We need the picker for our rack-mount tape library: the shuttle that runs along the track, reads the label of a cartridge in its slot, takes it out and pushes it into a drive or another slot. We sell libraries and spares online to small IT departments, about 6,000 pickers a year. Spares go by courier and customers fit them. So it slides on and off the track's open end without tools, freed by one finger at 5 N or less. Nothing may shake loose in the parcel, and no lead may fit a socket of another voltage.

The cartridge is LTO, 102 deep x 105.4 high x 21.5 mm, 0.22 kg. Both 105.4-apart edges have a grip notch 14 to 20 mm from the rear face, 4.75 deep, open to one flank for 8.7. Pulling takes up to 20 N; seating in a drive takes 20 N, now and then 30. A drive wants the rear face 9 mm beyond the picker's front, a slot 2 mm. Run at 0.4 m/s along the track and 150 mm/s in and out, and stop within 0.5 mm. The rail is 36 mm across its 90-degree vee edges. Its top is 4 mm above them, and the pitch line of its module 0.8 rack, along the middle, 6.7 mm. One section turns, so there's a joint to cross. With power off, a loaded picker stays put even if the library is stood on end.

Room, cable aside, is 190 mm front to back, 80 along the track and 200 high; keep it under 1 kg. You get 24 V, 40 W running and 100 W in peaks, from a card beside mid-track, with 225 mm of travel each way. The card's place differs between models, so the cable needs a few leaving angles. It's a dry server room. We have presses, moulding machines, mills, lathes, grinders and board assembly, and suppliers for castings, extrusions, sheet metal, springs, rubber, gears and plating.

The designer's answer:

**What the forces ask for**

I measure x from the picker's mouth to the rear, y downward from the sleeve's top and z along the track. The cartridge stands upright, so its middle is at y 56.5 and the rail's vee edges at y 154.5. A 30 N push into a drive therefore tips the shuttle with 30 x 98 = 2.9 N m. Its weight, at most 12 N loaded, resists with 12 x 18 = 0.2 N m. It can't just sit on the rail; it has to wrap both vee edges. Over 36 mm the tipping moment puts 82 N on each edge.

**Getting hold of a cartridge**

Driven rollers on the flanks would be simple, but they lose the cartridge before its rear face is 9 mm outside the mouth. I need a pusher that follows it out and something that pulls by the notch. A powered gripper would need a cable that moves through the whole stroke, so I use one sprung hook. Its sloped nose rides over the cartridge's corner and the tooth drops 4 mm into the notch.

Letting go has two cases. At a slot the carriage stops after 106.5 mm, with the rear face 2.5 mm outside the mouth. The shuttle then steps sideways, and the tooth leaves the notch through its open flank. At a drive the carriage goes on to 114.5 mm. Over those last 8 mm the sleeve's front wall stops a tab on the hook's tail, and the hook swings aside while the pusher goes 10.5 mm out.

The pusher must reach the cartridge's middle. At the lower edge, about 50 mm off centre, 20 N would twist the cartridge in its passage with 1 N m. Instead the carriage takes the twist: 20 N x 64.5 mm to its guide rod, over 27.4 mm between the outer ends of two bronze bushes, is 47 N per bush. With friction of 0.12 this adds 11 to 12 N, so a 20 N push costs about 32 N and a 30 N push 48 N.

**Driving it within 190 mm**

A belt on a 16-tooth pulley (radius 5.1 mm) would need 48 x 5.1 = 245 mN m, nearly nine times what a 26 mm motor gives. A lead screw of 3.175 mm lead does the reduction itself. With the motor in line behind it, the length would be 149 + 48 = 197 mm before any coupling, which is too long. I lay the motor beside the sleeve and fold the drive back with a 16 to 24 tooth belt. The motor's 28 mN m x 1.5 x 0.95, through the screw at 58%, gives 45 N, and the driver's current limit gives 65 N. A flanged bearing in the motor plate takes the thrust. When the carriage pushes, the flange bears on the plate; when it pulls, the screw pulley's set screw and the bearing's bond hold.

The same motor drives travel, which keeps one part number. Through 16 to 60 teeth it gives 0.1 N m at a 22-tooth pinion of 8.8 mm radius, or 11 N. Accelerating 1.22 kg at 4 m/s² takes 4.9 N, and sliding on the 45-degree faces at a friction of 0.2 another 12 x 1.41 x 0.2 = 3.4 N.

**Staying on the rail, and staying put**

Four acetal shoes wrap the vee edges. The rear pair lies against a fence in the foot. Two M3 screws set the front pair to 0.02 mm a side on a gauge as wide as your widest rail, and again as they wear. Flared ends carry the shoes over the rail's joint.

A self-locking gear would hold the picker without power, but then nobody could slide it off by hand. I use a sprung brake: a nitrile pad on the rail's top beside the rack, lifted by a solenoid or a finger. The spring's rate is 0.45 N/mm and it is squeezed 8.5 to 11.5 mm, so it gives 3.8 to 5.2 N. The lever multiplies that by 43/10, to 16 to 22 N on the rail.

**Pieces and processes**

At 6,000 a year moulds pay for the complex shapes. The sleeve is two polycarbonate halves with 2.5 mm walls, split along the flank so that cores draw straight out. The foot is PBT with 30% glass, because it holds both bearings of the pinion shaft; their seats are reamed in line. Its rear bearing boss is also the motor plate's pilot, so the travel belt's centres don't depend on the sleeve. The carriage, shoes, pinion and large pulley are acetal, as they rub or mesh dry. Pinion and pulley are pressed onto flats 0.08 mm tight, so the hubs add no lost motion behind the encoder.

The motor plate is stamped from 2.5 mm aluminium, with the bearing and rod seats reamed afterwards. Hook, lever, clip and bias spring are stamped too. Motors, small pulleys, belts, lead screw with nut, bearings, solenoid, sensors and scanner are bought.

**Seeing, and the cable**

The laser scanner sits outside the sleeve, tilted 13.5 degrees, and looks through a window in the flank and out of the mouth. If its beam leaves square to its face, it crosses the mouth about 16 mm to one side of the cartridge's mid-plane. The library has to read from that offset.

The motor drivers ride on the shuttle, so only 24 V and signals cross the cable. Three flat cables lie together, wrap a spool on the roof and end in latching plugs. A free tail of 350 mm covers 225 mm of travel with the card up to √(350² − 225²) = 268 mm aside. An index plate under the spool gives five leaving angles, 72 degrees apart. The small plugs have 2, 3, 4, 6, 7 or 8 ways by kind of lead; apart from the two ends of the link between the boards, only the two optical switches share one, and both run on 5 V.

**Order of assembly and service**

Bush, bias spring and stroke sensor go into the plain half, then the carriage with its hook, then the second half, the screws and the clip. Rod and lead screw slide in from the rear. The foot follows with its shaft, solenoid, brake and shoes; then the plate with both motors, and the pulleys. The motors slide in slots to let the belts on and to tension them. Boards, scanner, cables and spool come last and come off first. In the field the whole picker slides off.

**Check against the brief**

Two changes that I name below as due before release aren't in the model yet: it still has the brake lever at 43/10, and small plugs without a key for each size.

- Room: met. 166 mm long of the 190 allowed, about 70 of 80 along the track over the cable's loops, 179 of 200 high.
- Mass: met on an estimate of 0.85 kg, against 1 kg.
- Push: 20 N met at 32 N of the rated 45. 30 N takes 48 N, above the rating but within the 65 N limit, for the short end of the stroke only.
- Pull of 20 N: to be tested, because it rests on the bearing's bond and the screw pulley's set screw.
- Reach: met, 10.5 mm at a drive, which wants 9, and 2.5 at a slot, which wants 2. The hook's nose stands about 14 mm ahead of the cartridge's rear face at a drive and 22 at a slot, so their fronts must leave room for it. Before the hook can take a cartridge back, the drive must eject it to within about 3 mm of the picker's front. Do your drives and slots allow both? Until you tell me, that stays open.
- Speed: 0.4 m/s needs 1,630 rpm and 150 mm/s needs 4,250 rpm. The second is slightly above the motor's rated 4,090 rpm, but a 20 N push takes only 32/45 of the rated torque, and with less torque the motor runs faster. It is to be tested under load; if it falls short, the screw needs a smaller pulley.
- Stopping within 0.5 mm: to be tested. Tooth backlash gives 0.1 mm each way, and shoe play about 0.1 in yaw and 0.1 in lean on your widest rail.
- Holding on end: not met. On the estimated mass the loaded picker weighs 10.5 N, so at 16 N the pad needs a friction of 0.65. Grease from the rack would spoil that, so the rack must run dry, as the acetal pinion can. I can't count on 0.65 even then. So before release the lever's pivot must be moved toward the pad to press it harder, by an amount to be worked out from the measured friction; the pad loses some lift and wear.
- Release: met, 6.2 x 43/61 = 4.4 N at full lift against 5 N, though on a 1.2 mm edge. The pad already leaves the rail at 5.2 x 43/61 = 3.7 N, which leaves room for friction and the spring's tolerance. The solenoid pulls 6.5 N at 4 mm against 4.4 N, and a warm coil eats into that. With a worn pad it must start from 5.3 mm, against 3.8 N. Its warm pull at both gaps must be measured before release, and a stronger solenoid fitted if it is too weak.
- Power: with one motor running at a time, 12 W at the shaft, taken at 50% efficiency, plus brake and electronics is about 28 W. Peaks are 3.7 A, or 89 W. Both met, against 40 and 100 W.
- Label reading: to be tested, from the beam's 16 mm offset.
- Cable travel: met, 225 mm each way with the card up to about 250 mm aside; at 268 mm the tail is taut.
- Leaving angles: to be tested. The index plate gives five, but the cable's loop to the board must reach at each.
- Rail joint: to be tested, with the shoes' flared ends and the pinion.
- Plugs: not met. No two leads of different voltages share a size. The flat power cable's plug is shorter than the signal socket and would enter it, so I make it 7.4 mm thick, 1 mm too thick to go in. But a short small plug may still enter the middle of a longer socket loosely, such as the scanner's 4 ways in the travel motor's 8. So before release each small size needs a key of its own that shuts it out of all other sockets, the flat cables' included, which may mean dearer connectors.
- Courier: to be tested. Machine screws have locking patches and the flat cables latch. A front shoe's screw sees about 41 x 15/6 = 100 N in the 30 N push, so I check those after the drop test too.
- Tool-free fitting: not met on every rail until I know your rails' widths. It takes no tool, but shoes set to 0.02 mm a side on a sample rail would bind on a customer's wider one. So I set them on a gauge as wide as your widest rail, and need that width to make it. A narrower rail rattles: another 0.02 mm a side adds about 0.2 mm to the stopping error, which is 0.3 mm already. To stay within 0.5 mm your rails may differ by 0.04 mm in width at most, so how much do they vary?

design.py (build123d, millimetres) builds the pieces and their assembly, and ends with product, the parts list, where each made piece names the folder of its shop programs. Its other words: bodies: what moves as one, the first standing still; joins: how the copies of a body hold; joints: a tree, each at 0 in the pose drawn; flexible: thin and springy; stops: copies that meet at the end of a range; loops: pins that close a linkage; couples: gears, screws, belts and cables; followers: pushed along until they touch; springs: their two ends; cables: drawn only; order: each copy with the way it comes from, and how far; show: about six seconds of the product at work; set: formed after fitting; along: threaded on before the wire is fixed; bends: pressed aside as the other moves; part_of: the larger machine; in_place: wound, tied or threaded where it sits; yearly: how many are made in a year; spec: the ratings, loads, sizes and flows of such a product; drives: what moves each axis; tools: tool points with their payload; unit: two parts of one bought reducer or screw. Part 1 of 3:

FILE: design.py
"""X runs from the mouth to the motor plate, y from the cable spool to the foot (downward in service)
z from the plain flank to the scanner (along the track in service)."""
from itertools import accumulate
from math import acos, atan2, cos, degrees, hypot, pi, radians, sin, tan

from build123d import *


# Mouldings
WALL, RIB, DRAFT, INSIDE_R = 2.5, 1.5, 0.5, 0.7
BOSS_D, PILOT_D, CLEAR_D, WIDE_CLEAR_D = 6.4, 2.4, 3.2, 3.4  # for thread-forming screws 2.9
SMALL_PILOT_D, SMALL_CLEAR_D = 1.75, 2.4  # for thread-forming screws 2.2
SCREW_L, SLEEVE_SCREW_L, CORE_STOCK, LEAD_IN = 9.5, 13, 0.5, 0.3
DOWEL_D, DOWEL_L, DOWEL_PLAY = 3, 2.2, 0.1  # moulded pegs that locate the motor plate
SENSOR_PEG_D, SENSOR_PEG_L, SENSOR_POST_D = 2, 1.5, 3.4  # a peg beside its screw keeps each optical switch from turning

# LTO cartridge (ECMA-319) and its grip notch
TAPE_L, TAPE_H, TAPE_T = 102, 105.4, 21.5
NOTCH_BACK, NOTCH_W, NOTCH_DEEP, NOTCH_HIGH = 14, 6, 4.75, 8.7

# Sleeve
LENGTH, THICK, SEAM, EDGE_R = 117, 36, 14.5, 0.8
SET_BACK, FLARE = 7, 1.2
LIP_PROFILE = [(SET_BACK, 5.3), (3, 5), (0, 7.5)]
LIP_GAP = (3, 0.9)
STEP_Y, HEIGHT = 66, 130  # stepped rear and screw channel
FLOOR_Y, FLOOR_T, FLOOR_SLOT = 109.3, 2, (10.5, 25.5)  # floor rails under the cartridge
PASSAGE = (5.5, 28)  # between the guide ribs
LOWER_RIBS, UPPER_RIBS, RIB_END, RIB_LEAD = (12, 34, 78, 100), (5.5, 106.5), 100, 9
CHANNEL_X, HOOK_WAY = WALL, (124.5, 23.3)  # front wall of the screw channel and the hook's way through it
STRIKER_Y, STRIKER_TOP = (116.5, HOOK_WAY[0] - 0.3), 20.2  # the part of that wall which stops the hook's tab
ROD_WAY_W, ROD_WAY_DEEP = 6, 0.5  # relief in the flank over the carriage's rod boss
KEY_W, KEY_H, KEY_TOP = 2.4, 2, 26  # keys the foot to the sleeve
TONGUE_X, TONGUE_W, TONGUE_H = 9.9, 1.1, 1.5  # lap joint along the roof
WINDOW_Y, WINDOW_X = (13, 98.5), (45, 68)
BRIDGE_X, BRIDGE_Z, BRIDGE_T, BRIDGE_LEG = (17.5, 23), 43, 3.3, 5.5
BRIDGE_RIB_W, BRIDGE_RIB_H = 2.2, 1
LUG_D, LUG_TAB, LUG_SPIGOT = 7.6, 3, (5.4, 1)
REAR_LUG, REAR_LUG_TOP, REAR_SCREW_L, LUG_HOLE_TOP = (123.5, 8), 34, 25, 26
STEP_LUG = (124, 59.5)  # carries the board too
CHANNEL_LUGS, FOOT_LUG, CHANNEL_LUG_TOP = [(20, 135.5), (48, 135.5)], (62, 135.5), 25.5
LEAD_NOTCH = (131, 135, 22)  # way out for the stroke sensor's lead

# Sleeve clip
CLIP_X, CLIP_W, CLIP_T, CLIP_R = 23, 11, 0.4, 0.6
CLIP_LEG, CLIP_BARB, CLIP_ANGLE, CLIP_TAIL, CLIP_FREE = 5.5, 0.7, 35, 1, 3
RECESS_W, RECESS_END = 13.5, 9.5
CLIP_LEAD_IN = (3, 1.7)  # the roof's edges are chamfered under the clip, and spread its legs as it is pushed on

# Cartridge bias spring
LEAF_AT, LEAF_W, LEAF_T, LEAF_R = (30, 56, 3.5), 8, 0.3, 3
LEAF_BASE, LEAF_ARM, LEAF_TAIL, LEAF_DROP, LEAF_FREE = (-5, 7), 32, 5, 25, 10
STUD_D, STUD_HEAD = 2.2, (3.8, 1)

# Scanner and its bracket
SCAN_L, SCAN_W, SCAN_T, SCAN_TILT = 49, 44, 22, 13.5
SCAN_CORNER = (41.4, 24, 52.7)
SCAN_HOLES, SCAN_HOLE_DOWN = (14.6, 43.6), 14.8
BRACKET_T, BRACKET_H, LOBE_R, SEAT_D, SEAT_DEEP = 4, 22, 7.3, 9, 2
BRACKET_FEET, BRACKET_VALLEY, BRACKET_BLEND = (49, 98.5), (66.8, 41.3), 0.8
LOCK_WASHER_T = 0.5
TIE_AT, TIE_W, TIE_T, SCAN_LEAD_D = (8.3, -7.3), 2.5, 0.9, 3.6

# Spool
SPOOL_AT, SPOOL_TURN = (106.5, 22.5), 36
SPOOL_FRONT, SPOOL_T, SPOOL_D, SPOOL_SQUARE = -19, 2, 29.5, 16.7
SPOOL_SEAT, SPOOL_RECESS_D = -8.6, 9
HUB_D, CUP_D, SLOT_TURN, SLOT_W = 25, 12.5, 108, 3.4
PAD_D, PAD_Y, POST_D = 13, -0.5, 7
INDEX_T, INDEX_R, INDEX_HOLES, PEG_D, INDEX_PLAY = 0.8, 8.8, 10, 2.2, 0.3
SLEEVE_PEGS, SPOOL_PEGS = (36, 108, 180), (180, 252, 324)  # degrees
STIFFENER_T, STIFFENER_R = 1, (8.3, 13)

# Flat cables, in three layers (power, signal, encoder): thickness, widths, and stations of (middle, direction across)
FLAT_T, FLAT_GAP, POWER_W, FLAT_Y = 0.3, 0.1, 14, -9.2
COPPER_T, CRIMP_L, TRACK_PLUG = 0.1, 4, (21, 5, 11)  # the plug for the cable card beside the track
ACROSS, FINE_PITCH, SIGNAL_ROWS = (0, 1, 0), 1.27, 2.54
FINE_WAYS = 11  # conductors in each fine cable
SIGNAL_W = (FINE_WAYS + 1) * FINE_PITCH  # standard flat flexible cable: a pitch from the outer conductor to each edge
TRACK_WAYS = FINE_WAYS + 2  # each row of the track plug takes a fine cable and two of the power cable's conductors
COIL_AT, COIL_R, COIL_STEPS = (12.5, 155), (27, 13), 14  # the free tail is 350 long for 225 of travel each way from mid-track; off the track its end lies coiled
TAIL = [((81.5, -14.5, 128), (15, -1, 0)), ((82.5, -14, 111), (15, 0, 0)), ((83.7, -13, 102), (14, 2, 0)), ((86, -12, 90.5), (13, 6, 1)), ((89.4, -11, 80), (11, 9.5, 2)),
        ((94.5, -10.5, 70), (10, 11.5, 1)), ((99.8, -10, 59), (9, 13, 0)), ((103.8, -9.5, 50), (6.5, 14, 0)), ((108.3, -9.2, 40.3), (3, 15, 0))]
WRAP = [(35, 13.2), (0, 13.2), (-35, 13.2), (-70, 13.2), (-105, 13.2), (-140, 13.6), (-170, 15.2), (-195, 17), (-215, 17.4), (-230, 16.5), (-243, 15.1)]  # degrees, radius
LOOP = [((101.3, -9.2, 38), (-1, 15, 0)), ((96.3, -10, 39.3), (-5, 13, -3)), ((92.8, -11, 42.6), (-8, 11, -4.5)), ((93, -10, 47), (-8.5, 10, -4.5)), ((95.7, -5, 50), (-7.5, 10, -6.5))]
POWER_BRANCH = [((102.5, 2, 49.8), (-5, 5, -12)), ((111.2, 8, 52.7), (1, 2, -11)), ((119.5, 14, 57), (6, 0, -10)), ((125.8, 18.5, 61.8), (10, -1, -8.5)), ((128.6, 23, 65.3), (12, -1, -6)),
                ((128, 26.6, 62), (14, 0, -3)), ((127.5, 27, 57.5), (1, 0, 0))]
SIGNAL_BRANCH = [((102.3, 2.3, 50), (-5, 5, -12)), ((110, 10.5, 53.3), (0, 2, -11)), ((115.5, 22, 55), (1, 0, -11)), ((118.5, 32, 55.5), (1, 2, -11)), ((122.5, 40.5, 58.5), (1, 8, -6)),
                 ((124, 43.5, 64.5), (0, 10, -1)), ((119.3, 43.5, 69.2), ACROSS), ((114.8, 43.5, 66), ACROSS), ((114, 43.5, 61.5), ACROSS)]

# Motor plate
PLATE_X, PLATE_T, PLATE_Y, PLATE_Z = 146.5, 2.5, (60.5, 150), 63
PLATE_BACK, FLANGE_X, PLATE_CORNER = PLATE_X + PLATE_T, 139, 6
PLATE_SCREWS = [(73, 5.5), (100, 5.5), (73, THICK - 5.5), (100, THICK - 5.5)]
PLATE_BOSS_L, PLATE_HOLE_L = 9.5, 8
PLAIN_DOWEL, SCANNER_DOWEL, FOOT_DOWEL, DOWEL_SLOT = (108, 5.5), (86.5, THICK - 5.5), (137, 17), 0.8

# Motors: 26 mm brushed, 24 V, with a 7 mm pilot and two M3 holes on 17
PICK_MOTOR, TRAVEL_MOTOR = (79.5, 51), (107, 51)
MOTOR_D, MOTOR_L, ENCODER_L = 26, 40, 8
MOTOR_PILOT, MOTOR_HOLES, MOTOR_TURN = 7, 17, {PICK_MOTOR: 45, TRAVEL_MOTOR: 68}  # turned so that a driver passes the belts
MOTOR_SHAFT, MOTOR_SHAFT_L, MOTOR_FLAT = 3, 18, 1.2
MOTOR_SLIDE, TENSION = {PICK_MOTOR: (-30, 3.5), TRAVEL_MOTOR: (-20, 3)}, 1  # way and length of the slide that lets a belt over its flanges; the slide back

# Toothed belts and pulleys: GT2, 2 mm pitch, 6 wide; the small pulleys are stock parts
PITCH, PITCH_LINE, BELT_W, BELT_T = 2, 0.254, 6, 0.65
GROOVE_D, TOOTH_D, TOOTH_SINK = 1.2, 1, 0.15
MOTOR_TEETH, SCREW_TEETH, TRAVEL_TEETH = 16, 24, 60
PULLEY_X, PULLEY_HUB_D, PULLEY_HUB_L, PULLEY_FACE = 152, 12, 5.8, 7
FLANGE_T, MOTOR_FLANGE_D, SCREW_FLANGE_D = 0.6, 12.4, 18.4
MOTOR_SPIGOT, SCREW_SPIGOT, RIM = 6, 9, (0.5, 0.65)  # staked rim: overlap and height
COLLAR_D, SET_SCREW_D, SET_SCREW_L, MOTOR_SET_Z, SCREW_SET_Z = 7.2, 3, 4, 2.9, 1.9

# Flanged ball bearings, MF105 on the pinion shaft and MF104 on the lead screw
SHAFT_D, SCREW_END_D, BEARING_D, BEARING_W, BEARING_FLANGE, RING_T = 5, 4, 10, 4, (11.6, 0.8), 0.85
SCREW_FLAT, PULLEY_FLAT, SLIP = 1.6, 1.8, 0.01
PLATE_SEAT_D, FOOT_SEAT_D = 10.02, 9.97  # bonded in the plate, pressed into the foot
SHIM_D, SHIM_T = 8, 0.5  # DIN 988

# Pick axis. At a magazine the hook holds the cartridge 2.5 clear of the mouth; the shuttle then steps aside, and the tooth leaves the notch sideways.
# At a drive the channel's front wall stops the tab on the hook's tail: the hook swings aside and stays behind, and the last 8 of the stroke push the cartridge home
SCREW_AT, SCREW_D, LEAD = (119, 10), 6.35, 3.175  # two starts; the thread's root is 4.3
BUSH, BUSH_FLANGE, SEAT_PLAY = (3, 4.5, 3), (7.5, 0.75), 0.05  # the bush runs dry and is not pressed: it is captive between the wall and the screw's shoulder
ROD_AT, ROD_D, ROD_SPIGOT, ROD_FIT, ROD_PLAY = (121, 27.8), 6, (4, 2.4), 0.03, 0.3
GUIDE_BUSH_D, GUIDE_BUSH_L, GUIDE_SEAT_D = 8, 6, 7.95
STROKE, MAGAZINE_STROKE = (-1, 114.5), 106.5
PUSHER_X, PUSHER_Y, CARRIAGE_Y, CHEEK_X = 104, 52, (84, 108.5), 136  # the pusher reaches past the cartridge's middle
STOP_RING_D, STOP_RING_H = 13, 0.4
BOSS_X, NUT_X = CHANNEL_X + 0.1 + STOP_RING_H + STROKE[1], 138
NUT_D, NUT_BOSS_D, ROD_BOSS_D, NUT_EARS, NUT_FLANGE_T = 10, 14, 11.4, [(112.8, 16.4), (123.8, 17.8)], 4
TIE_RIBS, TIE_RIB_T, TAIL_ROOM = (114, 121.8), 2.2, (124, 114, 17.2)
FLAG_Y, WEB_T, WEB_CORNERS = 78, 2.2, [(112.5, 69.5), (121, 77.8)]
HOOK_AT, HOOK_Z, HOOK_T, HOOK_PLAY, HOOK_LIFT = (119, 104), 21.5, 1.5, 0.2, 26.5
PIN_D, PIN_L, PIVOT_HOLE_D, PIN_SPRING = 3, 8, 3.25, 0.03
HOOK_SPRING_Y, HOOK_SPRING_D, HOOK_SPRING_WIRE, HOOK_ARM, HOOK_TOOTH = 96, 3.5, 0.4, -0.5, (-29.8, 1.2)
HOOK_TAB_X, HOOK_BEND_Y, HOOK_BEND, HOOK_BEND_R, HOOK_TAB_L = (-9.6, -6.1), 13.3, -75, 2.25, 1.55
HOOK_OUTLINE = [(HOOK_TAB_X[0], 9.2, 1.2), (-30, 9.2, 4), (-36.6, 7.2, 0.6), (-30.8, HOOK_TOOTH[1], 0.4), (*HOOK_TOOTH, 0.4), (HOOK_TOOTH[0], 5.8, 0.4), (-15.5, 5.8, 0.8), (-14.5, 4.45, 0.8),
                (-9, 4.45, 2), (-4.2, 1, 2), (-4.2, -3, 2), (HOOK_ARM, -4.5, 1), (HOOK_ARM, -10.5, 0.8), (4.5, -10.5, 2.4), (4.5, 5, 4), (HOOK_TAB_X[1], 11.5, 1.2)]  # about the pivot: x, y, corner radius
STROKE_SENSOR, STROKE_PEG = (125, 73, 17), (7.5, 6)

# Foot, for the library's rail: 36 across its 90 degree vee edges, its top 4 above them, with a rack of module 0.8 along its middle whose pitch line is 6.7 above them
FOOT_X, FOOT_Z, FOOT_SEAT = (69, 138), 62, 149.5
RAIL_X, RAIL_W, VEE_Y, VEE, RAIL_TOP, RACK_WAY = 104, 36, 154.5, 3, 150.5, (16, 146.3)
# The rear shoes lie against the foot's fence. Two screws set the front shoes up to a gauge as wide as the widest rail, and again as they wear
SHOE_Z, SHOE_L, SHOE_SCREW, SHOE_PLAY, SHOE_SET = (11.5, 47.5), 18, 7.5, 0.02, 0.5
SHOE_RIBS, HEEL_T, HEEL_Y = (-5, 5), 2, 2
SET_LUG_D, SET_LUG_L, ADJUSTER_L = 7, 6, 8
FOOT_SCREWS, EAR_W, PILOT_BOSS_D = [(137, 8), (137, 54)], 10, 14
PINION_AT, MODULE, PINION_TEETH, PINION_FACE = (139, 39.5), 0.8, 22, 8
PINION_HUB, PINION_BORE, PINION_FLAT, CRADLE_X = (10, 7), 6, 2.6, 112
HUB_PRESS, HUB_TAPER, RELIEF_D = 0.08, (1, 20), 5.7  # pinion and pulley are pressed onto their flats, without backlash; the shaft is relieved ahead of the pinion
END_RING, PINION_RING = (3.2, 7, 0.6), (4, 9, 0.7)  # DIN 6799: groove, outside, thickness
SPOT_FACE, END_FLOAT = 0.3, 0.4
HOME_SENSOR, HOME_PEG, HOME_LEAD_HOLE = (92, 139, 18), 9, (93.2, 44.5)

# Brake: the spring presses a rubber pad on the rail's top with 20 N, beside the rack; the solenoid, or a thumb with 4 N, lifts it
LEVER_AT, LEVER_Z, LEVER_T, LEVER_PLAY, LEVER_LIFT = (124, 144.5), 54.5, 1.2, 0.3, 7
PAD_ARM, BRAKE_PAD, PAD_TAB, PAD_WEAR, PAD_CHAMFER = 10, (7, 6, 4.8), (4.6, 4.5), 0.7, 0.8
SOLENOID_X, SOLENOID, SOLENOID_HOLES = 81, (20, 30, 15), 13
PLUNGER_D, PLUNGER_IN = 6, 22
LINK_PIN = (1.5, PLUNGER_D)
BRAKE_SPRING_D, BRAKE_SPRING_WIRE, LEVER_EDGE = 7.6, 0.56, 2.5
LEVER_OUTLINE = [(4, -4, 2), (4, 4, 2), (-4, 4, 2), (-5, 1.5, 0.6), *((side * PAD_TAB[0] / 2 - PAD_ARM, y, 0.6) for side, y in ((1, 1.5), (1, PAD_TAB[1]), (-1, PAD_TAB[1]), (-1, 1.5))),
                 (-35, 1.5, 0.6), (-36, 5, 0.6), (-38.5, 5, 0.6), (-39.5, 2.5, 0.6), (-56, 2.5, 1), (-58, 5, 1), (-64, 5, 2), (-64, -LEVER_EDGE, 2), (-30, -LEVER_EDGE, 5),
                 (-16, -7, 5), (-6, -7, 3)]  # about the pivot: x, y, corner radius

# Boards, and their connectors as (x, y, turn)
BOARD_Z, BOARD_T = 39.4, 1.6
BOARD_TOP = BOARD_Z + BOARD_T
MAIN_X, MAIN_Y, MAIN_CORNER = (97.5, 135.5), (0.5, 64), 3
MAIN_POSTS = [(106.5, 8), (102, 59.5)]
BOARD_REST = (114, 30)
SENSOR_X, SENSOR_Y, SENSOR_CORNER = (19.5, 64), (86, 121), (9, 20)
SENSOR_POSTS = [(24.5, 105), (59.5, 90.5)]
POWER_AT, POWER_BODY, POWER_PLUG_H = (127.5, 27, 0), (15.5, 7.4, 10), 14.5  # too thick for the signal socket
SIGNAL_AT, SIGNAL_BODY, SIGNAL_PLUG_H = (114, 43.5, 90), (18, 6.4, 10), 18.5
WIRE_PITCH, SOCKET_W, SOCKET_H, PLUG_H, SHROUD, PLUG_GRIP = 2, 4.5, 6, 8, 0.6, 0.02  # JST PH
# Leads of different voltages have different numbers of ways, but a short plug can still enter a longer socket loosely until each size has a key of its own
SCANNER_PLUG, LINK_PLUG, TRAVEL_PLUG, PICK_PLUG = (100.8, 16.5, 90), (100.8, 47, 90), (107, 31, 90), (113, 57.5, 0)
STROKE_PLUG, FAR_LINK_PLUG = (132, 40, 90), (28.5, 114, 0)
BRAKE_PLUG, HOME_PLUG = (57, 104, 0), (57, 115, 0)
WAYS = {BRAKE_PLUG: 2, STROKE_PLUG: 3, HOME_PLUG: 3, SCANNER_PLUG: 4, PICK_PLUG: 6, LINK_PLUG: 7, FAR_LINK_PLUG: 7, TRAVEL_PLUG: 8}
TAPE_SENSOR, TAPE_SENSOR_BODY, SWITCH_PITCH = (42, 95), (12.8, 5.8, 6.5), 5.08  # a snap switch that the cartridge presses
FEELER_W, FEELER_T, FEELER_LEGS, FEELER_BENDS = 3.8, 0.2, [2, 0.5, 14, 1.5], [90, -21, 65]  # its leaf lever, whose tang is held in the case

# Sizes that follow
FLANK = THICK - WALL
TAPE_AT = (PUSHER_X - TAPE_L, FLOOR_Y - 0.1 - TAPE_H, PASSAGE[1] - 0.1 - TAPE_T)
LUGS = [REAR_LUG, STEP_LUG, *CHANNEL_LUGS]
TILTED = Pos(*SCAN_CORNER) * Rot(0, -SCAN_TILT, 0)
SCAN_SCREWS = [((p := (TILTED * Pos(u, 0, -SCAN_HOLE_DOWN)).position).X, p.Z) for u in SCAN_HOLES]
LEAN = Pos(0, SCAN_CORNER[1], THICK) * Rot(DRAFT, 0, 0) * Pos(0, -SCAN_CORNER[1], -THICK)  # the scanner lies on the bracket's draft
SCANNER = LEAN * TILTED
BRACKET_Y = SCAN_CORNER[1] - BRACKET_T
HUB_Y = PAD_Y - INDEX_T
JOURNAL_D = SHAFT_D - SLIP
PULLEY_L = PULLEY_HUB_L + PULLEY_FACE
BUSH_X = CHANNEL_X + 0.1 + BUSH_FLANGE[1] - BUSH[2]
ROD_BOSS_END = PLATE_X + STROKE[0]
GUIDE_BUSHES = (BOSS_X + LEAD_IN, ROD_BOSS_END - LEAD_IN - GUIDE_BUSH_L)
PUSH_AT = (PUSHER_X, TAPE_AT[1] + TAPE_H / 2, HOOK_Z)
SCREW_BEARING_X = PLATE_X - BEARING_FLANGE[1]
SHIMS = (SCREW_BEARING_X - SHIM_T, SCREW_BEARING_X + BEARING_W)
FRONT_BEARING_X = FOOT_X[0] + SPOT_FACE - BEARING_FLANGE[1]
REAR_BEARING_X = PLATE_BACK + BEARING_FLANGE[1]
FOOT_SEATS = [(FOOT_X[0] + SPOT_FACE, 1), (PLATE_BACK, -1)]  # mouth, way in
TRAVEL_FACE_X = PULLEY_X + FLANGE_T
PINION_X = (RAIL_X - PINION_FACE / 2, RAIL_X + PINION_FACE / 2 + PINION_HUB[1])
SHAFT_CLIPS = (FRONT_BEARING_X - END_FLOAT - END_RING[2], TRAVEL_FACE_X + PULLEY_FACE)
SHAFT_X = (SHAFT_CLIPS[0] - 1.5, SHAFT_CLIPS[1] + END_RING[2] + 1.5)
SHOULDERS = (FRONT_BEARING_X + BEARING_W + END_FLOAT, REAR_BEARING_X - BEARING_W - END_FLOAT)
FLAT_ENDS = (PINION_X[1], TRAVEL_FACE_X - 0.5)
SHAFT_L, ROD_L = SHAFT_X[1] - SHAFT_X[0], PLATE_X - CHANNEL_X - 2 * ROD_PLAY
SHOE_REACH = RAIL_W / 2 + SHOE_PLAY
SHOE_END = FOOT_X[1] - WALL - RAIL_X - SHOE_REACH
SHOE_SCREWS = [(RAIL_X + side * (SHOE_REACH + SHOE_SCREW), z) for side in (-1, 1) for z in SHOE_Z]
ADJUSTERS, SET_LUG_X = [(VEE_Y, z) for z in SHOE_Z], FOOT_X[0] + WALL - SET_LUG_L
PAD_BACK = RAIL_TOP + PAD_WEAR - BRAKE_PAD[2]
LAYER = FLAT_T + FLAT_GAP
HOOK_SPRING_L = HOOK_AT[0] + HOOK_ARM - PUSHER_X - WALL
BRAKE_SPRING_L = LEVER_AT[1] - LEVER_EDGE - HEIGHT


def oblong(u0, u1, v0, v1, radius=0):
    with BuildSketch() as sketch:
        with Locations(((u0 + u1) / 2, (v0 + v1) / 2)):
            Rectangle(abs(u1 - u0), abs(v1 - v0))
        if radius:
            fillet(sketch.vertices(), radius)
    return sketch.sketch


def discs(d, *centres):
    with BuildSketch() as sketch:
        with Locations(*(centres or [(0, 0)])):
            Circle(d / 2)
    return sketch.sketch


def outline(points):
    """A polygon; a third number rounds that corner."""
    corners = [p[:2] for p in points]
    if sum(a[0] * b[1] - b[0] * a[1] for a, b in zip(corners, corners[1:] + corners[:1])) < 0:
        corners.reverse()
    with BuildSketch() as sketch:
        Polygon(*corners, align=None)
        for u, v, radius in (p for p in points if len(p) == 3):
            fillet(sketch.vertices().sort_by_distance((u, v, 0))[0], radius)
    return sketch.sketch


def slot(a, b, width):
    with BuildSketch() as sketch:
        with Locations(((a[0] + b[0]) / 2, (a[1] + b[1]) / 2)):
            SlotCenterToCenter(hypot(b[0] - a[0], b[1] - a[1]), width, rotation=degrees(atan2(b[1] - a[1], b[0] - a[0])))
    return sketch.sketch


def polar(radius, angle, about=(0, 0)):
    return about[0] + radius * cos(radians(angle)), about[1] + radius * sin(radians(angle))


def prism(sketch, axis, start, end, angle=0):
    """The sketch drawn out along x (it lies in y, z), y (in x, z) or z (in x, y); it narrows from start to end by the draft angle."""
    plane = {"x": Plane.YZ.offset(start), "y": Plane.XZ.offset(-start), "z": Plane.XY.offset(start)}[axis]
    way = Vector(*(float(axis == a) for a in "xyz")) * (1 if end > start else -1)
    with BuildPart() as feature:
        extrude(plane * sketch, amount=abs(end - start), dir=way)
    if not angle:
        return feature.part
    sides = lambda solid: [f for f in solid.faces() if abs(f.normal_at().dot(way)) < 0.5]
    return Compound([s.draft(sides(s), Plane(plane.origin, z_dir=way), angle) for s in feature.solids()])


def raise_(sketch, axis, start, end, angle=0):
    add(prism(sketch, axis, start, end, angle))


def sink(sketch, axis, start, end, angle=0):
    add(prism(sketch, axis, start, end, angle), mode=Mode.SUBTRACT)


def pocket(sketch, axis, start, end, angle):
    """A recess whose floor is rounded into its walls."""
    with BuildPart() as room:
        raise_(sketch, axis, start, end, angle)
        fillet(room.faces().sort_by(Axis((0, 0, 0), [float(axis == a) for a in "xyz"]))[-1 if end > start else 0].edges(), INSIDE_R)
    add(room.part, mode=Mode.SUBTRACT)


def pilot(centres, axis, mouth, end, d=PILOT_D):
    """Cored holes for thread-forming screws."""
    sink(discs(d + 0.05, *centres), axis, mouth, end, DRAFT)


def turned(profile):
    """A profile of (radius, z) revolved about z."""
    revolve(Plane.XZ * outline(profile), Axis.Z)


def lead_in(centre, axis, mouth, inward, d, size=0.4):
    """A 45 degree chamfer at the mouth of a bore."""
    sink(discs(d + 2 * size, centre), axis, mouth, mouth + inward * (size + 0.1), 45)


def peg(centre, axis, root, tip, d):
    """A locating peg or spigot with a lead-in."""
    neck = tip - LEAD_IN * (1 if tip > root else -1)
    raise_(discs(d, centre), axis, root, neck)
    raise_(discs(d, centre), axis, neck, tip, 45)


# ---------------------------------------------------------------- sleeve

def sleeve_plan():
    return outline([(0, 0), (LENGTH, 0), (LENGTH, STEP_Y), (PLATE_X + 1, STEP_Y), (PLATE_X + 1, HEIGHT), (0, HEIGHT)])


def flared_floor(x):
    return x, FLOOR_Y + FLARE * (1 - x / SET_BACK)


def sleeve_room():
    """The cartridge's passage with its flared mouth, the stepped rear and the screw channel."""
    return outline([(-SET_BACK, WALL - 2 * FLARE), (SET_BACK, WALL), (LENGTH - WALL, WALL), (LENGTH - WALL, STEP_Y + WALL), (PLATE_X + 5, STEP_Y + WALL), (PLATE_X + 5, HEIGHT - WALL),
                    (CHANNEL_X, HEIGHT - WALL), flared_floor(CHANNEL_X), flared_floor(-SET_BACK)])


def floor_rail():
    under = FLOOR_Y + FLOOR_T
    return outline([flared_floor(CHANNEL_X - 1), flared_floor(SET_BACK), (LENGTH, FLOOR_Y), (LENGTH, under), (CHANNEL_X - 1, under)])


def lug_root(lug):
    """Where a lug's web meets the sleeve's wall."""
    return (lug[0], HEIGHT - 1) if lug[1] > HEIGHT else (LENGTH - 1, lug[1]) if lug == REAR_LUG else (lug[0], STEP_Y + 1)


def lug_web(lug, width):
    (x, y), (root_x, root_y) = lug, lug_root(lug)
    return oblong(x - width / 2, x + width / 2, y, root_y) if x == root_x else oblong(root_x, x, y - width / 2, y + width / 2)


def rib(start, end, y, root, crest):
    """A guide rib along x, with a lead-in toward the mouth."""
    side = prism(outline([(start, root), (start + RIB_LEAD, crest), (end + 1, crest), (end + 1, root)]), "y", y - RIB, y + RIB)
    add(side & prism(oblong(start - 1, end, y - RIB / 2, y + RIB / 2), "z", root, crest, DRAFT))


def clip_recess(face, inward):
    """The notch in a flank that the clip's barb drops into."""
    run = CLIP_BARB / tan(radians(CLIP_ANGLE))
    floor = face + inward * (CLIP_BARB + 0.1)
    return outline([(CLIP_LEG, face - inward), (CLIP_LEG, face), (CLIP_LEG + run, floor), (RECESS_END, floor), (RECESS_END, face - inward)])


def clip_lead_in(face, inward):
    along, deep = CLIP_LEAD_IN
    return prism(outline([(-along, face - inward * deep), (2 * along, face - inward * deep), (-along, face + 2 * inward * deep)]), "x", CLIP_X - 0.3, CLIP_X + CLIP_W + 0.3)


def tongue_rebate():
    return prism(oblong(TONGUE_X - 0.2, LENGTH - WALL - 1, WALL - TONGUE_W - 0.2, WALL + 1), "z", SEAM, SEAM + TONGUE_H + 0.2)


def hook_way():
    return prism(oblong(-1, CHANNEL_X + 1, FLOOR_Y - 1, HOOK_WAY[0]), "z", SEAM, HOOK_WAY[1], DRAFT)


def rod_way():
    return prism(oblong(CHANNEL_X + 0.2, PLATE_X + 5, ROD_AT[0] - ROD_WAY_W / 2, ROD_AT[0] + ROD_WAY_W / 2), "z", FLANK - 1, FLANK + ROD_WAY_DEEP, 2)


def plate_dowel(at, flank):
    """A post at the sleeve's rear end, with the peg that enters the motor plate."""
    (y, z), half = at, DOWEL_D / 2 + 1
    raise_(oblong(PLATE_X - WALL, PLATE_X + 0.5, y - half, y + half), "z", flank, z + (half if z > flank else -half), 2 * DRAFT)
    split(bisect_by=Plane.YZ.offset(PLATE_X), keep=Keep.BOTTOM)
    peg(at, "x", PLATE_X, PLATE_X + DOWEL_L, DOWEL_D)


def lead_notch():
    return prism(oblong(*LEAD_NOTCH[:2], STEP_Y - 1, STEP_Y + WALL + 1), "z", SEAM, LEAD_NOTCH[2], 2)


def window_outline():
    """Open ahead of the bridge; behind it the window narrows with the scanner's beam, and the scanner's nose dips into it."""
    near, far = SCAN_CORNER[1], SCAN_CORNER[1] + SCAN_W + 0.5
    side = lambda wall, foot, nose, way: [(-SET_BACK, wall - way * 2 * FLARE), (SET_BACK, wall), (BRIDGE_X[0] - 0.5, wall), (BRIDGE_X[0] - 0.5, foot), (BRIDGE_X[1], foot), (WINDOW_X[0], nose), (WINDOW_X[1], nose)]
    return outline(side(WALL, WINDOW_Y[0], near, 1) + side(FLOOR_Y, WINDOW_Y[1], far, -1)[::-1])


def bridge_section(top, thick):
    near, far = WINDOW_Y
    rise = top - THICK
    return outline([(near - thick, THICK - 1), (near - thick, THICK), (near - thick + rise * 1.25, top), (far + thick - rise * 1.25, top), (far + thick, THICK), (far + thick, THICK - 1)])


def bridge_arch():
    near, far = WINDOW_Y
    top = BRIDGE_Z - BRIDGE_T
    return outline([(near, FLANK - 1), (near, THICK), (near + BRIDGE_LEG, top), (far - BRIDGE_LEG, top), (far, THICK), (far, FLANK - 1)])


def bracket_outline():
    """Two lobes round the scanner's screws, with straight flanks down to the sleeve and into the valley between them."""
    def touch(point, centre, side):
        far = hypot(point[0] - centre[0], point[1] - centre[1])
        return polar(LOBE_R, degrees(atan2(point[1] - centre[1], point[0] - centre[0]) + side * acos(LOBE_R / far)), centre)

    feet = [(x, THICK - 0.5) for x in BRACKET_FEET]
    valley = BRACKET_VALLEY
    with BuildSketch() as sketch:
        with BuildLine():
            for start, centre, end in zip((feet[0], valley), SCAN_SCREWS, (valley, feet[1])):
                a, b = touch(start, centre, -1), touch(end, centre, 1)
                Line(start, a)
                ThreePointArc(a, polar(LOBE_R, 90, centre), b)
                Line(b, end)
            Line(feet[1], feet[0])
        make_face()
        fillet(sketch.vertices().sort_by_distance((*valley, 0))[0], 1.5)
    return sketch.sketch


def scanner_bracket():
    with BuildPart() as bracket:
        raise_(bracket_outline(), "y", BRACKET_Y - 0.2, SCAN_CORNER[1])
        front = (BRACKET_Y - 0.1, THICK - 1)
        sink(outline([(BRACKET_Y - 1, THICK - 1), front, polar(BRACKET_H, 90 - 2.5 * DRAFT, front), (BRACKET_Y - 1, THICK + BRACKET_H)]), "x", 0, LENGTH)
        fillet(bracket.faces().sort_by(Axis.Y)[0].edges().sort_by(Axis.Z)[1:], BRACKET_BLEND)
        sink(discs(SEAT_D, *SCAN_SCREWS), "y", BRACKET_Y - 0.5, BRACKET_Y + SEAT_DEEP, 2)
        sink(discs(WIDE_CLEAR_D, *SCAN_SCREWS), "y", BRACKET_Y, SCAN_CORNER[1])
    return bracket.part


def make_scanner_half():
    posts = [*MAIN_POSTS, *SENSOR_POSTS]
    with BuildPart() as half:
        raise_(sleeve_plan(), "z", SEAM, THICK, DRAFT)
        fillet(half.edges().group_by(Axis.Z)[-1], EDGE_R)
        pocket(sleeve_room(), "z", SEAM, FLANK, DRAFT)
        add(tongue_rebate(), mode=Mode.SUBTRACT)
        # Floor rail, guide ribs with lead-ins, and the ways for the hook and the rod's boss
        raise_(floor_rail(), "z", FLANK, FLOOR_SLOT[1], DRAFT)
        for y in UPPER_RIBS:
            rib(BRIDGE_X[0], RIB_END, y, FLANK, PASSAGE[1])
        add([hook_way(), rod_way()], mode=Mode.SUBTRACT)
        # The scanner's window, and the ribbed bridge across it
        sink(window_outline(), "z", FLANK - 1, THICK)
        for end, top, thick in ((BRIDGE_X[1], BRIDGE_Z, 3), (BRIDGE_X[0] + BRIDGE_RIB_W, BRIDGE_Z + BRIDGE_RIB_H, 4.2)):
            bar = prism(bridge_section(top, thick), "x", BRIDGE_X[0] - 1, end + 1) - prism(bridge_arch(), "x", 0, LENGTH)
            add(bar & prism(oblong(BRIDGE_X[0], end, 0, HEIGHT), "z", THICK, top + 1, 2 * DRAFT))
        for y0, y1 in ((EDGE_R, WINDOW_Y[0] - 3), (WINDOW_Y[1] + 3, FLOOR_Y)):
            raise_(oblong(BRIDGE_X[0], BRIDGE_X[0] + BRIDGE_RIB_W, y0, y1), "z", THICK - 0.2, THICK + BRIDGE_RIB_H, 5)
        sink(clip_recess(THICK, -1), "x", CLIP_X - 0.3, CLIP_X - 0.3 + RECESS_W)
        add(clip_lead_in(THICK, -1), mode=Mode.SUBTRACT)
        add(LEAN * scanner_bracket())
        # Spool post on a pad, and three pegs that key the index plate
        pegs = [polar(INDEX_R, a, SPOOL_AT) for a in SLEEVE_PEGS]
        raise_(discs(PEG_D + 1.6, *pegs), "y", 0.5, PAD_Y, 10)
        raise_(discs(PEG_D, *pegs), "y", PAD_Y, HUB_Y + 0.1, 3)
        raise_(discs(PAD_D, SPOOL_AT), "y", 0.5, PAD_Y, 10)
        raise_(discs(POST_D, SPOOL_AT), "y", PAD_Y, SPOOL_SEAT + SPOOL_T + 0.4, DRAFT)
        sink(discs(PILOT_D, SPOOL_AT), "y", SPOOL_SEAT, WALL + 1)
        # Lugs for the sleeve's screws; the long screw in the rear one takes hold near its tip
        for lug in LUGS:
            top = REAR_LUG_TOP if lug == REAR_LUG else BOARD_Z if lug == STEP_LUG else CHANNEL_LUG_TOP
            raise_(discs(LUG_D, lug), "z", SEAM, top, DRAFT)
            raise_(lug_web(lug, WALL), "z", SEAM, min(top, REAR_LUG_TOP) - 1, DRAFT)
            sink(discs(LUG_SPIGOT[0] + 0.3, lug), "z", SEAM, SEAM + LUG_SPIGOT[1] + 0.2)
            pilot([lug], "z", SEAM, min(top, LUG_HOLE_TOP), CLEAR_D if lug == REAR_LUG else PILOT_D)
            if top > LUG_HOLE_TOP:
                pilot([lug], "z", top, LUG_HOLE_TOP)
        # A lug and a key for the foot
        raise_(discs(LUG_D, FOOT_LUG), "z", SEAM, CHANNEL_LUG_TOP, DRAFT)
        raise_(lug_web(FOOT_LUG, WALL), "z", SEAM, CHANNEL_LUG_TOP - 1, DRAFT)
        pilot([FOOT_LUG], "z", CHANNEL_LUG_TOP, SEAM)
        raise_(oblong(RAIL_X - KEY_W / 2, RAIL_X + KEY_W / 2, HEIGHT - 1, HEIGHT + KEY_H, 0.8), "z", SEAM, KEY_TOP, DRAFT)
        # Posts for the boards
        raise_(discs(BOSS_D, *posts), "z", THICK, BOARD_Z, DRAFT)
        raise_(discs(3, BOARD_REST), "z", THICK, BOARD_Z, 2)
        raise_(discs(BOSS_D - 0.8, *posts), "z", FLANK, PASSAGE[1] + 1, DRAFT)
        sink(discs(PILOT_D, *posts), "z", PASSAGE[1], BOARD_Z)
        # Openings for the cartridge sensor and the stroke sensor's lead
        (x, y), (long, wide, _) = TAPE_SENSOR, TAPE_SENSOR_BODY
        sink(oblong(x - long / 2 - 1, x + long / 2 + 6, y - wide / 2 - 1, y + wide / 2 + 1, 1), "z", FLANK, THICK)
        add(lead_notch(), mode=Mode.SUBTRACT)
        # Seats of the guide rod and the motor plate
        sink(discs(ROD_SPIGOT[0] + SEAT_PLAY, ROD_AT), "x", -1, CHANNEL_X + 1)
        for y, z in PLATE_SCREWS[2:]:
            raise_(oblong(PLATE_X - PLATE_BOSS_L, PLATE_X + 0.5, y - 3, y + 3), "z", FLANK, z - 3, 2 * DRAFT)
            sink(discs(PILOT_D, (y, z)), "x", PLATE_X - PLATE_HOLE_L, PLATE_X + 1)
        plate_dowel(SCANNER_DOWEL, FLANK)
    return half.part


def make_plain_half(staked=True):
    with BuildPart() as half:
        raise_(sleeve_plan(), "z", SEAM, 0, DRAFT)
        fillet(half.edges().group_by(Axis.Z)[0], EDGE_R)
        pocket(sleeve_room(), "z", SEAM, WALL, DRAFT)
        raise_(oblong(TONGUE_X, LENGTH - WALL - 1.2, WALL - TONGUE_W, WALL), "z", SEAM, SEAM + TONGUE_H)
        raise_(oblong(0, CHANNEL_X, *STRIKER_Y), "z", SEAM, STRIKER_TOP, DRAFT)
        # The flank is set back at the mouth, and leaves two lips
        sink(outline([(-1, -1), (SET_BACK + 0.3, -1), *LIP_PROFILE, (-1, LIP_PROFILE[-1][1])]), "y", -FLARE - 1, FLOOR_Y - 0.5)
        sink(oblong(-1, LIP_GAP[0], -FLARE - 1, WALL + 1), "z", SEAM - LIP_GAP[1], SEAM)
        # Floor rail and guide ribs with lead-ins
        raise_(floor_rail(), "z", WALL, FLOOR_SLOT[0], DRAFT)
        for y in LOWER_RIBS:
            rib(SET_BACK + 1, PUSHER_X, y, WALL, PASSAGE[0])
        # The clip lies flush in the flank
        sink(oblong(CLIP_X - 0.3, CLIP_X + CLIP_W + 0.3, -1, RECESS_END), "z", 0, CLIP_T)
        sink(clip_recess(CLIP_T, 1), "x", CLIP_X - 0.3, CLIP_X + CLIP_W + 0.3)
        add(clip_lead_in(CLIP_T, 1), mode=Mode.SUBTRACT)
        # Tabs for the sleeve's screws, each with a locating spigot
        for lug in LUGS:
            raise_(discs(LUG_D, lug), "z", SEAM - LUG_TAB, SEAM)
            raise_(lug_web(lug, LUG_D), "z", SEAM - LUG_TAB, SEAM)
        raise_(discs(LUG_SPIGOT[0], *LUGS), "z", SEAM, SEAM + LUG_SPIGOT[1], 3)
        sink(discs(CLEAR_D, *LUGS), "z", SEAM - LUG_TAB, SEAM + LUG_SPIGOT[1])
        # Seat of the bias spring between two fences, with its heat-staked stud, and the stroke sensor's posts
        x, y, z = LEAF_AT
        seat, (head_d, head_h) = (x + LEAF_BASE[0], x + 5), STUD_HEAD
        raise_(oblong(*seat, y - LEAF_W / 2 - 1.4, y + LEAF_W / 2 + 1.4), "z", WALL, z + 0.8)
        sink(oblong(*seat, y - LEAF_W / 2 - 0.15, y + LEAF_W / 2 + 0.15), "z", z, z + 1)
        sink(oblong(seat[0] + RIB, seat[1] - RIB, y - LEAF_W / 2 - 0.15, y + LEAF_W / 2 + 0.15) - discs(STUD_D + 1, (x, y)), "z", WALL, z)
        raise_(discs(STUD_D, (x, y)), "z", z, z + LEAF_T + head_h * (1 if staked else (head_d / STUD_D) ** 2))
        if staked:
            raise_(discs(head_d, (x, y)), "z", z + LEAF_T, z + LEAF_T + head_h)
        raise_(discs(BOSS_D - 0.4, STROKE_SENSOR[:2]), "z", WALL, STROKE_SENSOR[2], DRAFT)
        pilot([STROKE_SENSOR[:2]], "z", STROKE_SENSOR[2], WALL + 1)
        beside = (STROKE_SENSOR[0] + STROKE_PEG[0], STROKE_SENSOR[1] + STROKE_PEG[1])
        raise_(discs(SENSOR_POST_D, beside), "z", WALL, STROKE_SENSOR[2], DRAFT)
        peg(beside, "z", STROKE_SENSOR[2], STROKE_SENSOR[2] + SENSOR_PEG_L, SENSOR_PEG_D)
        # Seats of the lead screw's bush and the motor plate
        sink(discs(BUSH[1] + SEAT_PLAY, SCREW_AT), "x", -1, CHANNEL_X + 1)
        for y, z in PLATE_SCREWS[:2]:
            raise_(oblong(PLATE_X - PLATE_BOSS_L, PLATE_X + 0.5, y - 3, y + 3), "z", WALL, z + 3, 2 * DRAFT)
            sink(discs(PILOT_D, (y, z)), "x", PLATE_X - PLATE_HOLE_L, PLATE_X + 1)
        plate_dowel(PLAIN_DOWEL, WALL)
    return half.part


def strip_section(start, heading, legs, bends, thickness, radius):
    """The section of a bent strip. Its right face runs from start along the flat legs; a positive bend turns left."""
    with BuildSketch() as sketch:
        with BuildLine():
            ends = []
            for lift in (0, thickness):
                here, way = polar(lift, heading + 90, start), heading
                first = here
                for leg, bend in zip(legs, [*bends, 0]):
                    Line(here, here := polar(leg, way, here))
                    if bend:
                        side = 90 if bend > 0 else -90
                        r = radius + (thickness - lift if bend > 0 else lift)
                        centre = polar(r, way + side, here)
                        ThreePointArc(here, polar(r, way - side + bend / 2, centre), here := polar(r, way - side + bend, centre))
                        way += bend
                ends.append((first, here))
            for a, b in zip(*ends):
                Line(a, b)
        make_face()
    return sketch.sketch


def clip_legs():
    """Flat lengths and bends of the clip, from one tail round its back to the other."""
    a = radians(CLIP_ANGLE)
    slope = (CLIP_BARB - (2 * CLIP_R + CLIP_T) * (1 - cos(a))) / sin(a)
    leg = CLIP_LEG - CLIP_R - 0.1
    return [CLIP_TAIL, slope, leg, THICK - CLIP_T - 2 * CLIP_R, leg, slope, CLIP_TAIL], [-2 * CLIP_ANGLE, CLIP_ANGLE, 90, 90, CLIP_ANGLE, -2 * CLIP_ANGLE]


def make_sleeve_clip():
    """Half the back and one barbed leg, mirrored about the middle of the back."""
    legs, bends = clip_legs()
    with BuildPart() as clip:
        raise_(strip_section((0, 0), 0, [legs[3] / 2, *legs[4:]], bends[3:], CLIP_T, CLIP_R), "y", 0, CLIP_W)
        mirror(about=Plane.YZ)
    return clip.part


def leaf_rise():
    return degrees(atan2(TAPE_AT[2] - LEAF_AT[2] - LEAF_T - 0.03, LEAF_ARM + 0.4))


def make_bias_spring():
    with BuildPart() as leaf:
        raise_(strip_section((LEAF_BASE[0], 0), 0, [LEAF_BASE[1] - LEAF_BASE[0], LEAF_ARM, LEAF_TAIL], [leaf_rise(), -LEAF_DROP], LEAF_T, LEAF_R), "y", -LEAF_W / 2, LEAF_W / 2)
        sink(discs(SMALL_CLEAR_D), "z", 0, LEAF_T)
    return leaf.part


# ---------------------------------------------------------------- spool and flat cables

def make_spool():
    """z runs from the index plate to the flange's front, x toward the flange's square end."""
    top, seat = HUB_Y - SPOOL_FRONT, HUB_Y - SPOOL_SEAT
    under, notch = top - SPOOL_T, SLOT_TURN - SPOOL_TURN
    with BuildPart() as spool:
        raise_(outline([(0, -SPOOL_D / 2), (SPOOL_SQUARE, -SPOOL_D / 2, 1.5), (SPOOL_SQUARE, SPOOL_D / 2, 1.5), (0, SPOOL_D / 2)]), "z", under, top)
        raise_(discs(SPOOL_D), "z", under, top)
        raise_(discs(HUB_D), "z", under, 0, DRAFT)
        pocket(discs(HUB_D - 3.6), "z", 0, under, DRAFT)
        raise_(discs(CUP_D), "z", under, 0, DRAFT)
        # The slot for the cable's stiffener, and three ribs with index pegs
        raise_(Rot(0, 0, notch) * oblong(CUP_D / 2 - 1, HUB_D / 2 - 0.9, -SLOT_W / 2 - RIB, SLOT_W / 2 + RIB), "z", under, 0, DRAFT)
        sink(Rot(0, 0, notch) * oblong(CUP_D / 2, HUB_D / 2 + 1, -SLOT_W / 2 - 0.1, SLOT_W / 2 + 0.1), "z", 0, under, DRAFT)
        for a in SPOOL_PEGS:
            raise_(Rot(0, 0, a) * oblong(CUP_D / 2 - 1, HUB_D / 2 - 1, -PEG_D / 2 - 0.2, PEG_D / 2 + 0.2), "z", under, 0, DRAFT)
            raise_(discs(PEG_D, polar(INDEX_R, a)), "z", 0, 0.1 - INDEX_T, 3)
        # Recess for the screw, socket for the post
        pocket(discs(SPOOL_RECESS_D), "z", top, seat, DRAFT)
        sink(discs(POST_D + 0.2), "z", 0, seat - SPOOL_T, DRAFT)
        lead_in((0, 0), "z", 0, 1, POST_D + 0.2)
        sink(discs(CLEAR_D), "z", 0, seat)
    return spool.part


def index_holes():
    return [polar(INDEX_R, k * 360 / INDEX_HOLES) for k in range(INDEX_HOLES)]


def make_index_plate():
    with BuildPart() as plate:
        raise_(discs(HUB_D), "z", 0, INDEX_T)
        sink(discs(POST_D + INDEX_PLAY), "z", 0, INDEX_T)
        sink(discs(PEG_D + INDEX_PLAY, *index_holes()), "z", 0, INDEX_T)
    return plate.part

def make_stiffener():
    with BuildPart() as strip:
        raise_(oblong(*STIFFENER_R, -SIGNAL_W / 2, SIGNAL_W / 2, 0.5), "z", 0, STIFFENER_T)
    return strip.part


def curve(stations, start=None, end=None, steps=3):
    """Points of (middle, along, across) on a smooth curve through the stations; start and end give its directions there."""
    points, across = [Vector(p) for p, _ in stations], [Vector(a).normalized() for _, a in stations]
    spans = [(b - a).length for a, b in zip(points, points[1:])]

    def slopes(values):
        rates = [(b - a) / h for a, b, h in zip(values, values[1:], spans)]
        return [rates[0], *((p * k + q * h) / (h + k) for p, q, h, k in zip(rates, rates[1:], spans, spans[1:])), rates[-1]]

    ways, twists, out = slopes(points), slopes(across), []
    ways[0], ways[-1] = start or ways[0], end or ways[-1]
    for i, t in [(i, k / steps) for i in range(len(spans)) for k in range(steps)] + [(len(spans) - 1, 1)]:
        h = spans[i]
        mix = lambda v, d: v[i] * ((1 + 2 * t) * (1 - t) ** 2) + d[i] * (h * t * (1 - t) ** 2) + v[i + 1] * (t * t * (3 - 2 * t)) + d[i + 1] * (h * t * t * (t - 1))
        along = (points[i + 1] - points[i]) * (6 * t * (1 - t)) + ways[i] * (h * (1 - t) * (1 - 3 * t)) + ways[i + 1] * (h * t * (3 * t - 2))
        out.append((mix(points, ways), along.normalized(), mix(across, twists).normalized()))
    return out


def coiled_tail():
    """Stations from the track plug outward, an eighth of a turn apart."""
    outer, inner = COIL_R
    return [((TAIL[0][0][0], *polar(outer + (inner - outer) * k / COIL_STEPS, 180 - 45 * k, COIL_AT)), (1, 0, 0)) for k in range(COIL_STEPS, -1, -1)]


def flat_runs(side, branch, plug_top, row, parting=9):
    """One layer: the free tail, a turn round the spool, a fold round the stiffener, the loop, and its branch, which parts from the others to its row of the plug."""
    spot = lambda r, a: Vector((p := polar(r, a, SPOOL_AT))[0], FLAT_Y, p[1])
    way = lambda a: Vector(cos(radians(a)), 0, sin(radians(a)))
    shifted = lambda by, middle, along, across: (middle + along.cross(across).normalized() * by, along, across)
    out, aside, down, start = way(SLOT_TURN), way(SLOT_TURN + 90), Vector(0, 0, -1), Vector(ACROSS)
    fold = STIFFENER_T / 2 + FLAT_T / 2 + LAYER
    mouth, root = spot(HUB_D / 2, SLOT_TURN), spot(STIFFENER_R[0] - 0.1, SLOT_TURN)
    wrap, onto = [(spot(r, a), ACROSS) for a, r in WRAP], way(WRAP[0][0] - 90)
    rest = curve([(mouth - aside * fold, ACROSS), *LOOP, *branch], out, down)
    rest = [shifted((row - side * LAYER) * sin(pi / 2 * max(0, 1 - (len(rest) - 1 - k) / parting)) ** 2, *station) for k, station in enumerate(rest)]
    tail, end = curve([*coiled_tail(), *TAIL, wrap[0]], start, onto), rest[-1]
    runs = [[(tail[0][0] - start * CRIMP_L, *tail[0][1:]), tail[0]],
            tail,
            curve([*wrap, (mouth + aside * fold, ACROSS)], onto, -out),
            [(p + aside * fold, -out, Vector(ACROSS)) for p in (mouth, root)],
            [(root + way(SLOT_TURN + 90 + a) * fold, way(SLOT_TURN + 180 + a), Vector(ACROSS)) for a in range(0, 181, 30)],
            [(p - aside * fold, out, Vector(ACROSS)) for p in (root, mouth)],
            rest,
            [end, (Vector(end[0].X, end[0].Y, plug_top - CRIMP_L), *end[1:])]]
    return [[shifted(side * LAYER, *station) for station in run] for run in runs]


POWER_RUNS = flat_runs(-1, POWER_BRANCH, BOARD_TOP + POWER_PLUG_H, 0)
SIGNAL_RUNS, ENCODER_RUNS = (flat_runs(side, SIGNAL_BRANCH, BOARD_TOP + SIGNAL_PLUG_H, (side - 0.5) * SIGNAL_ROWS) for side in (0, 1))


def flat_cable(width, runs):
    def corners(middle, along, across):
        normal = along.cross(across).normalized()
        return [middle + across * (u * width / 2) + normal * (v * FLAT_T / 2) for u, v in ((-1, -1), (1, -1), (1, 1), (-1, 1))]

    skin = [Face(Wire.make_polygon(corners(*station))) for station in (runs[0][0], runs[-1][-1])]
    for run in runs:
        marks = [0, *accumulate((b[0] - a[0]).length for a, b in zip(run, run[1:]))]
        rails = [Edge.make_spline(list(rail), parameters=marks) for rail in zip(*(corners(*station) for station in run))]
        skin += [Face.make_surface_from_curves(a, b) for a, b in zip(rails, rails[1:] + rails[:1])]
    with BuildPart() as cable:
        add(Solid(Shell(skin)).fix(), clean=False)
    return cable.part


def make_power_cable():
    return flat_cable(POWER_W, POWER_RUNS)


def make_signal_cable():
    return flat_cable(SIGNAL_W, SIGNAL_RUNS)


def make_encoder_cable():
    return flat_cable(SIGNAL_W, ENCODER_RUNS)


# ---------------------------------------------------------------- motor plate, pulleys and belts

def motor_screws(motor):
    return [polar(MOTOR_HOLES / 2, MOTOR_TURN[motor] + a, motor) for a in (0, 180)]


def plate_slots():
    """Each motor slides toward its driven pulley to take the belt, and back to tension it: (from, to, width)."""
    slots = []
    for motor, (way, slack) in MOTOR_SLIDE.items():
        for centre, width in ((motor, MOTOR_PILOT + 0.2), *((hole, CLEAR_D) for hole in motor_screws(motor))):
            slots.append((polar(-TENSION, way, centre), polar(slack, way, centre), width))
    return slots


def dowel_slots():
    """The sleeve's round peg and the foot's bearing boss place the plate; a second peg of each, in a slot, clocks it."""
    slots = []
    for at, first in ((SCANNER_DOWEL, PLAIN_DOWEL), (FOOT_DOWEL, PINION_AT)):
        way = degrees(atan2(at[1] - first[1], at[0] - first[0]))
        slots.append((polar(-DOWEL_SLOT / 2, way, at), polar(DOWEL_SLOT / 2, way, at), DOWEL_D + DOWEL_PLAY))
    return slots


def plate_outline(near):
    far, corner = PLATE_Y[1], PLATE_CORNER
    return [(near, 0), (far - corner, 0, 2), (far, corner, 2), (far, PLATE_Z - corner, 2), (far - corner, PLATE_Z, 2), (near, PLATE_Z)]


def make_motor_plate():
    bend_y = PLATE_Y[0] + 2 * PLATE_T
    with BuildPart() as plate:
        raise_(outline(plate_outline(bend_y + 1)), "x", PLATE_X, PLATE_BACK)
        raise_(strip_section((FLANGE_X, PLATE_Y[0]), 0, [PLATE_BACK - FLANGE_X - 2 * PLATE_T, 1], [90], PLATE_T, PLATE_T), "z", 0, PLATE_Z)
        for centre, d in ((SCREW_AT, PLATE_SEAT_D), (ROD_AT, ROD_SPIGOT[0])):
            sink(discs(d, centre), "x", PLATE_X, PLATE_BACK)
            lead_in(centre, "x", PLATE_X, 1, d, LEAD_IN)
        sink(discs(PILOT_BOSS_D + DOWEL_PLAY, PINION_AT), "x", PLATE_X, PLATE_BACK)
        sink(discs(DOWEL_D + DOWEL_PLAY, PLAIN_DOWEL), "x", PLATE_X, PLATE_BACK)
        sink(discs(WIDE_CLEAR_D, *PLATE_SCREWS, *FOOT_SCREWS), "x", PLATE_X, PLATE_BACK)
        for a, b, width in plate_slots() + dowel_slots():
            sink(slot(a, b, width), "x", PLATE_X, PLATE_BACK)
    return plate.part


def tip_radius(teeth):
    return teeth * PITCH / (2 * pi) - PITCH_LINE


def pulley_section(teeth):
    with BuildSketch() as sketch:
        Circle(tip_radius(teeth))
        with PolarLocations(tip_radius(teeth) - TOOTH_SINK, teeth):
            Circle(GROOVE_D / 2, mode=Mode.SUBTRACT)
    return sketch.sketch


def stock_pulley(teeth, bore, spigot, foot, set_screw_z, inner_flange=0):
    """Hub, teeth, and a spigot whose rim is rolled over the outer flange; the hub runs from foot to the teeth."""
    over, high = RIM
    with BuildPart() as pulley:
        raise_(discs(PULLEY_HUB_D), "z", foot, PULLEY_HUB_L)
        chamfer(pulley.edges().group_by(Axis.Z)[0], LEAD_IN)
        if inner_flange:
            raise_(discs(inner_flange), "z", PULLEY_HUB_L - 0.9, PULLEY_HUB_L)
        raise_(pulley_section(teeth), "z", PULLEY_HUB_L, PULLEY_L)
        raise_(discs(spigot), "z", PULLEY_L, PULLEY_L + FLANGE_T)
        raise_(discs(spigot + 2 * over), "z", PULLEY_L + FLANGE_T, PULLEY_L + FLANGE_T + high)
        sink(discs(bore), "z", foot, PULLEY_L + 3)
        lead_in((0, 0), "z", foot, 1, bore, LEAD_IN)
        sink(discs(SET_SCREW_D, (0, set_screw_z)), "x", 0, PULLEY_HUB_D)
    return pulley.part


def make_motor_pulley():
    return stock_pulley(MOTOR_TEETH, MOTOR_SHAFT, MOTOR_SPIGOT, 0, MOTOR_SET_Z)


def make_screw_pulley():
    """z = 0 is level with the motor pulley's hub; its own, longer hub bears on the bearing's shim."""
    return stock_pulley(SCREW_TEETH, SCREW_END_D, SCREW_SPIGOT, SHIMS[1] + SHIM_T - PULLEY_X, SCREW_SET_Z, SCREW_FLANGE_D)


def flange(d, spigot):
    with BuildPart() as washer:
        raise_(discs(d), "z", 0, FLANGE_T)
        sink(discs(spigot), "z", 0, FLANGE_T)
    return washer.part


def make_motor_flange():
    return flange(MOTOR_FLANGE_D, MOTOR_SPIGOT)


def make_screw_flange():
    return flange(SCREW_FLANGE_D, SCREW_SPIGOT)


def d_bore(shaft_d, flat, mouth, end):
    """A press fit on a shaft with a flat; its tapered mouth finds the flat."""
    section = lambda play: discs(shaft_d + play) - oblong(flat + play / 2, shaft_d, -shaft_d, shaft_d)
    long, angle = HUB_TAPER
    sink(section(-HUB_PRESS), "z", mouth, end)
    sink(section(2 * LEAD_IN), "z", mouth, mouth + (long if end > mouth else -long), angle)


def make_travel_pulley():
    """Toothed rim, web and hub with a D bore; z = 0 is the rim's inner edge"""
    foot, inside = REAR_BEARING_X + 0.1 - TRAVEL_FACE_X, 2 * tip_radius(TRAVEL_TEETH) - 5
    web = (PULLEY_FACE / 2 - 1, PULLEY_FACE / 2 + 1)
    with BuildPart() as pulley:
        raise_(pulley_section(TRAVEL_TEETH), "z", 0, PULLEY_FACE)
        for face, floor in zip((0, PULLEY_FACE), web):
            pocket(discs(inside) - discs(9.5), "z", face, floor, 2)
        raise_(discs(9.5), "z", 0, foot + 0.6, 2)
        raise_(discs(COLLAR_D), "z", foot, foot + 0.6)
        sink(discs(JOURNAL_D + 2 * LEAD_IN), "z", foot, 0)
        d_bore(JOURNAL_D, PULLEY_FLAT, 0, PULLEY_FACE)
    return pulley.part
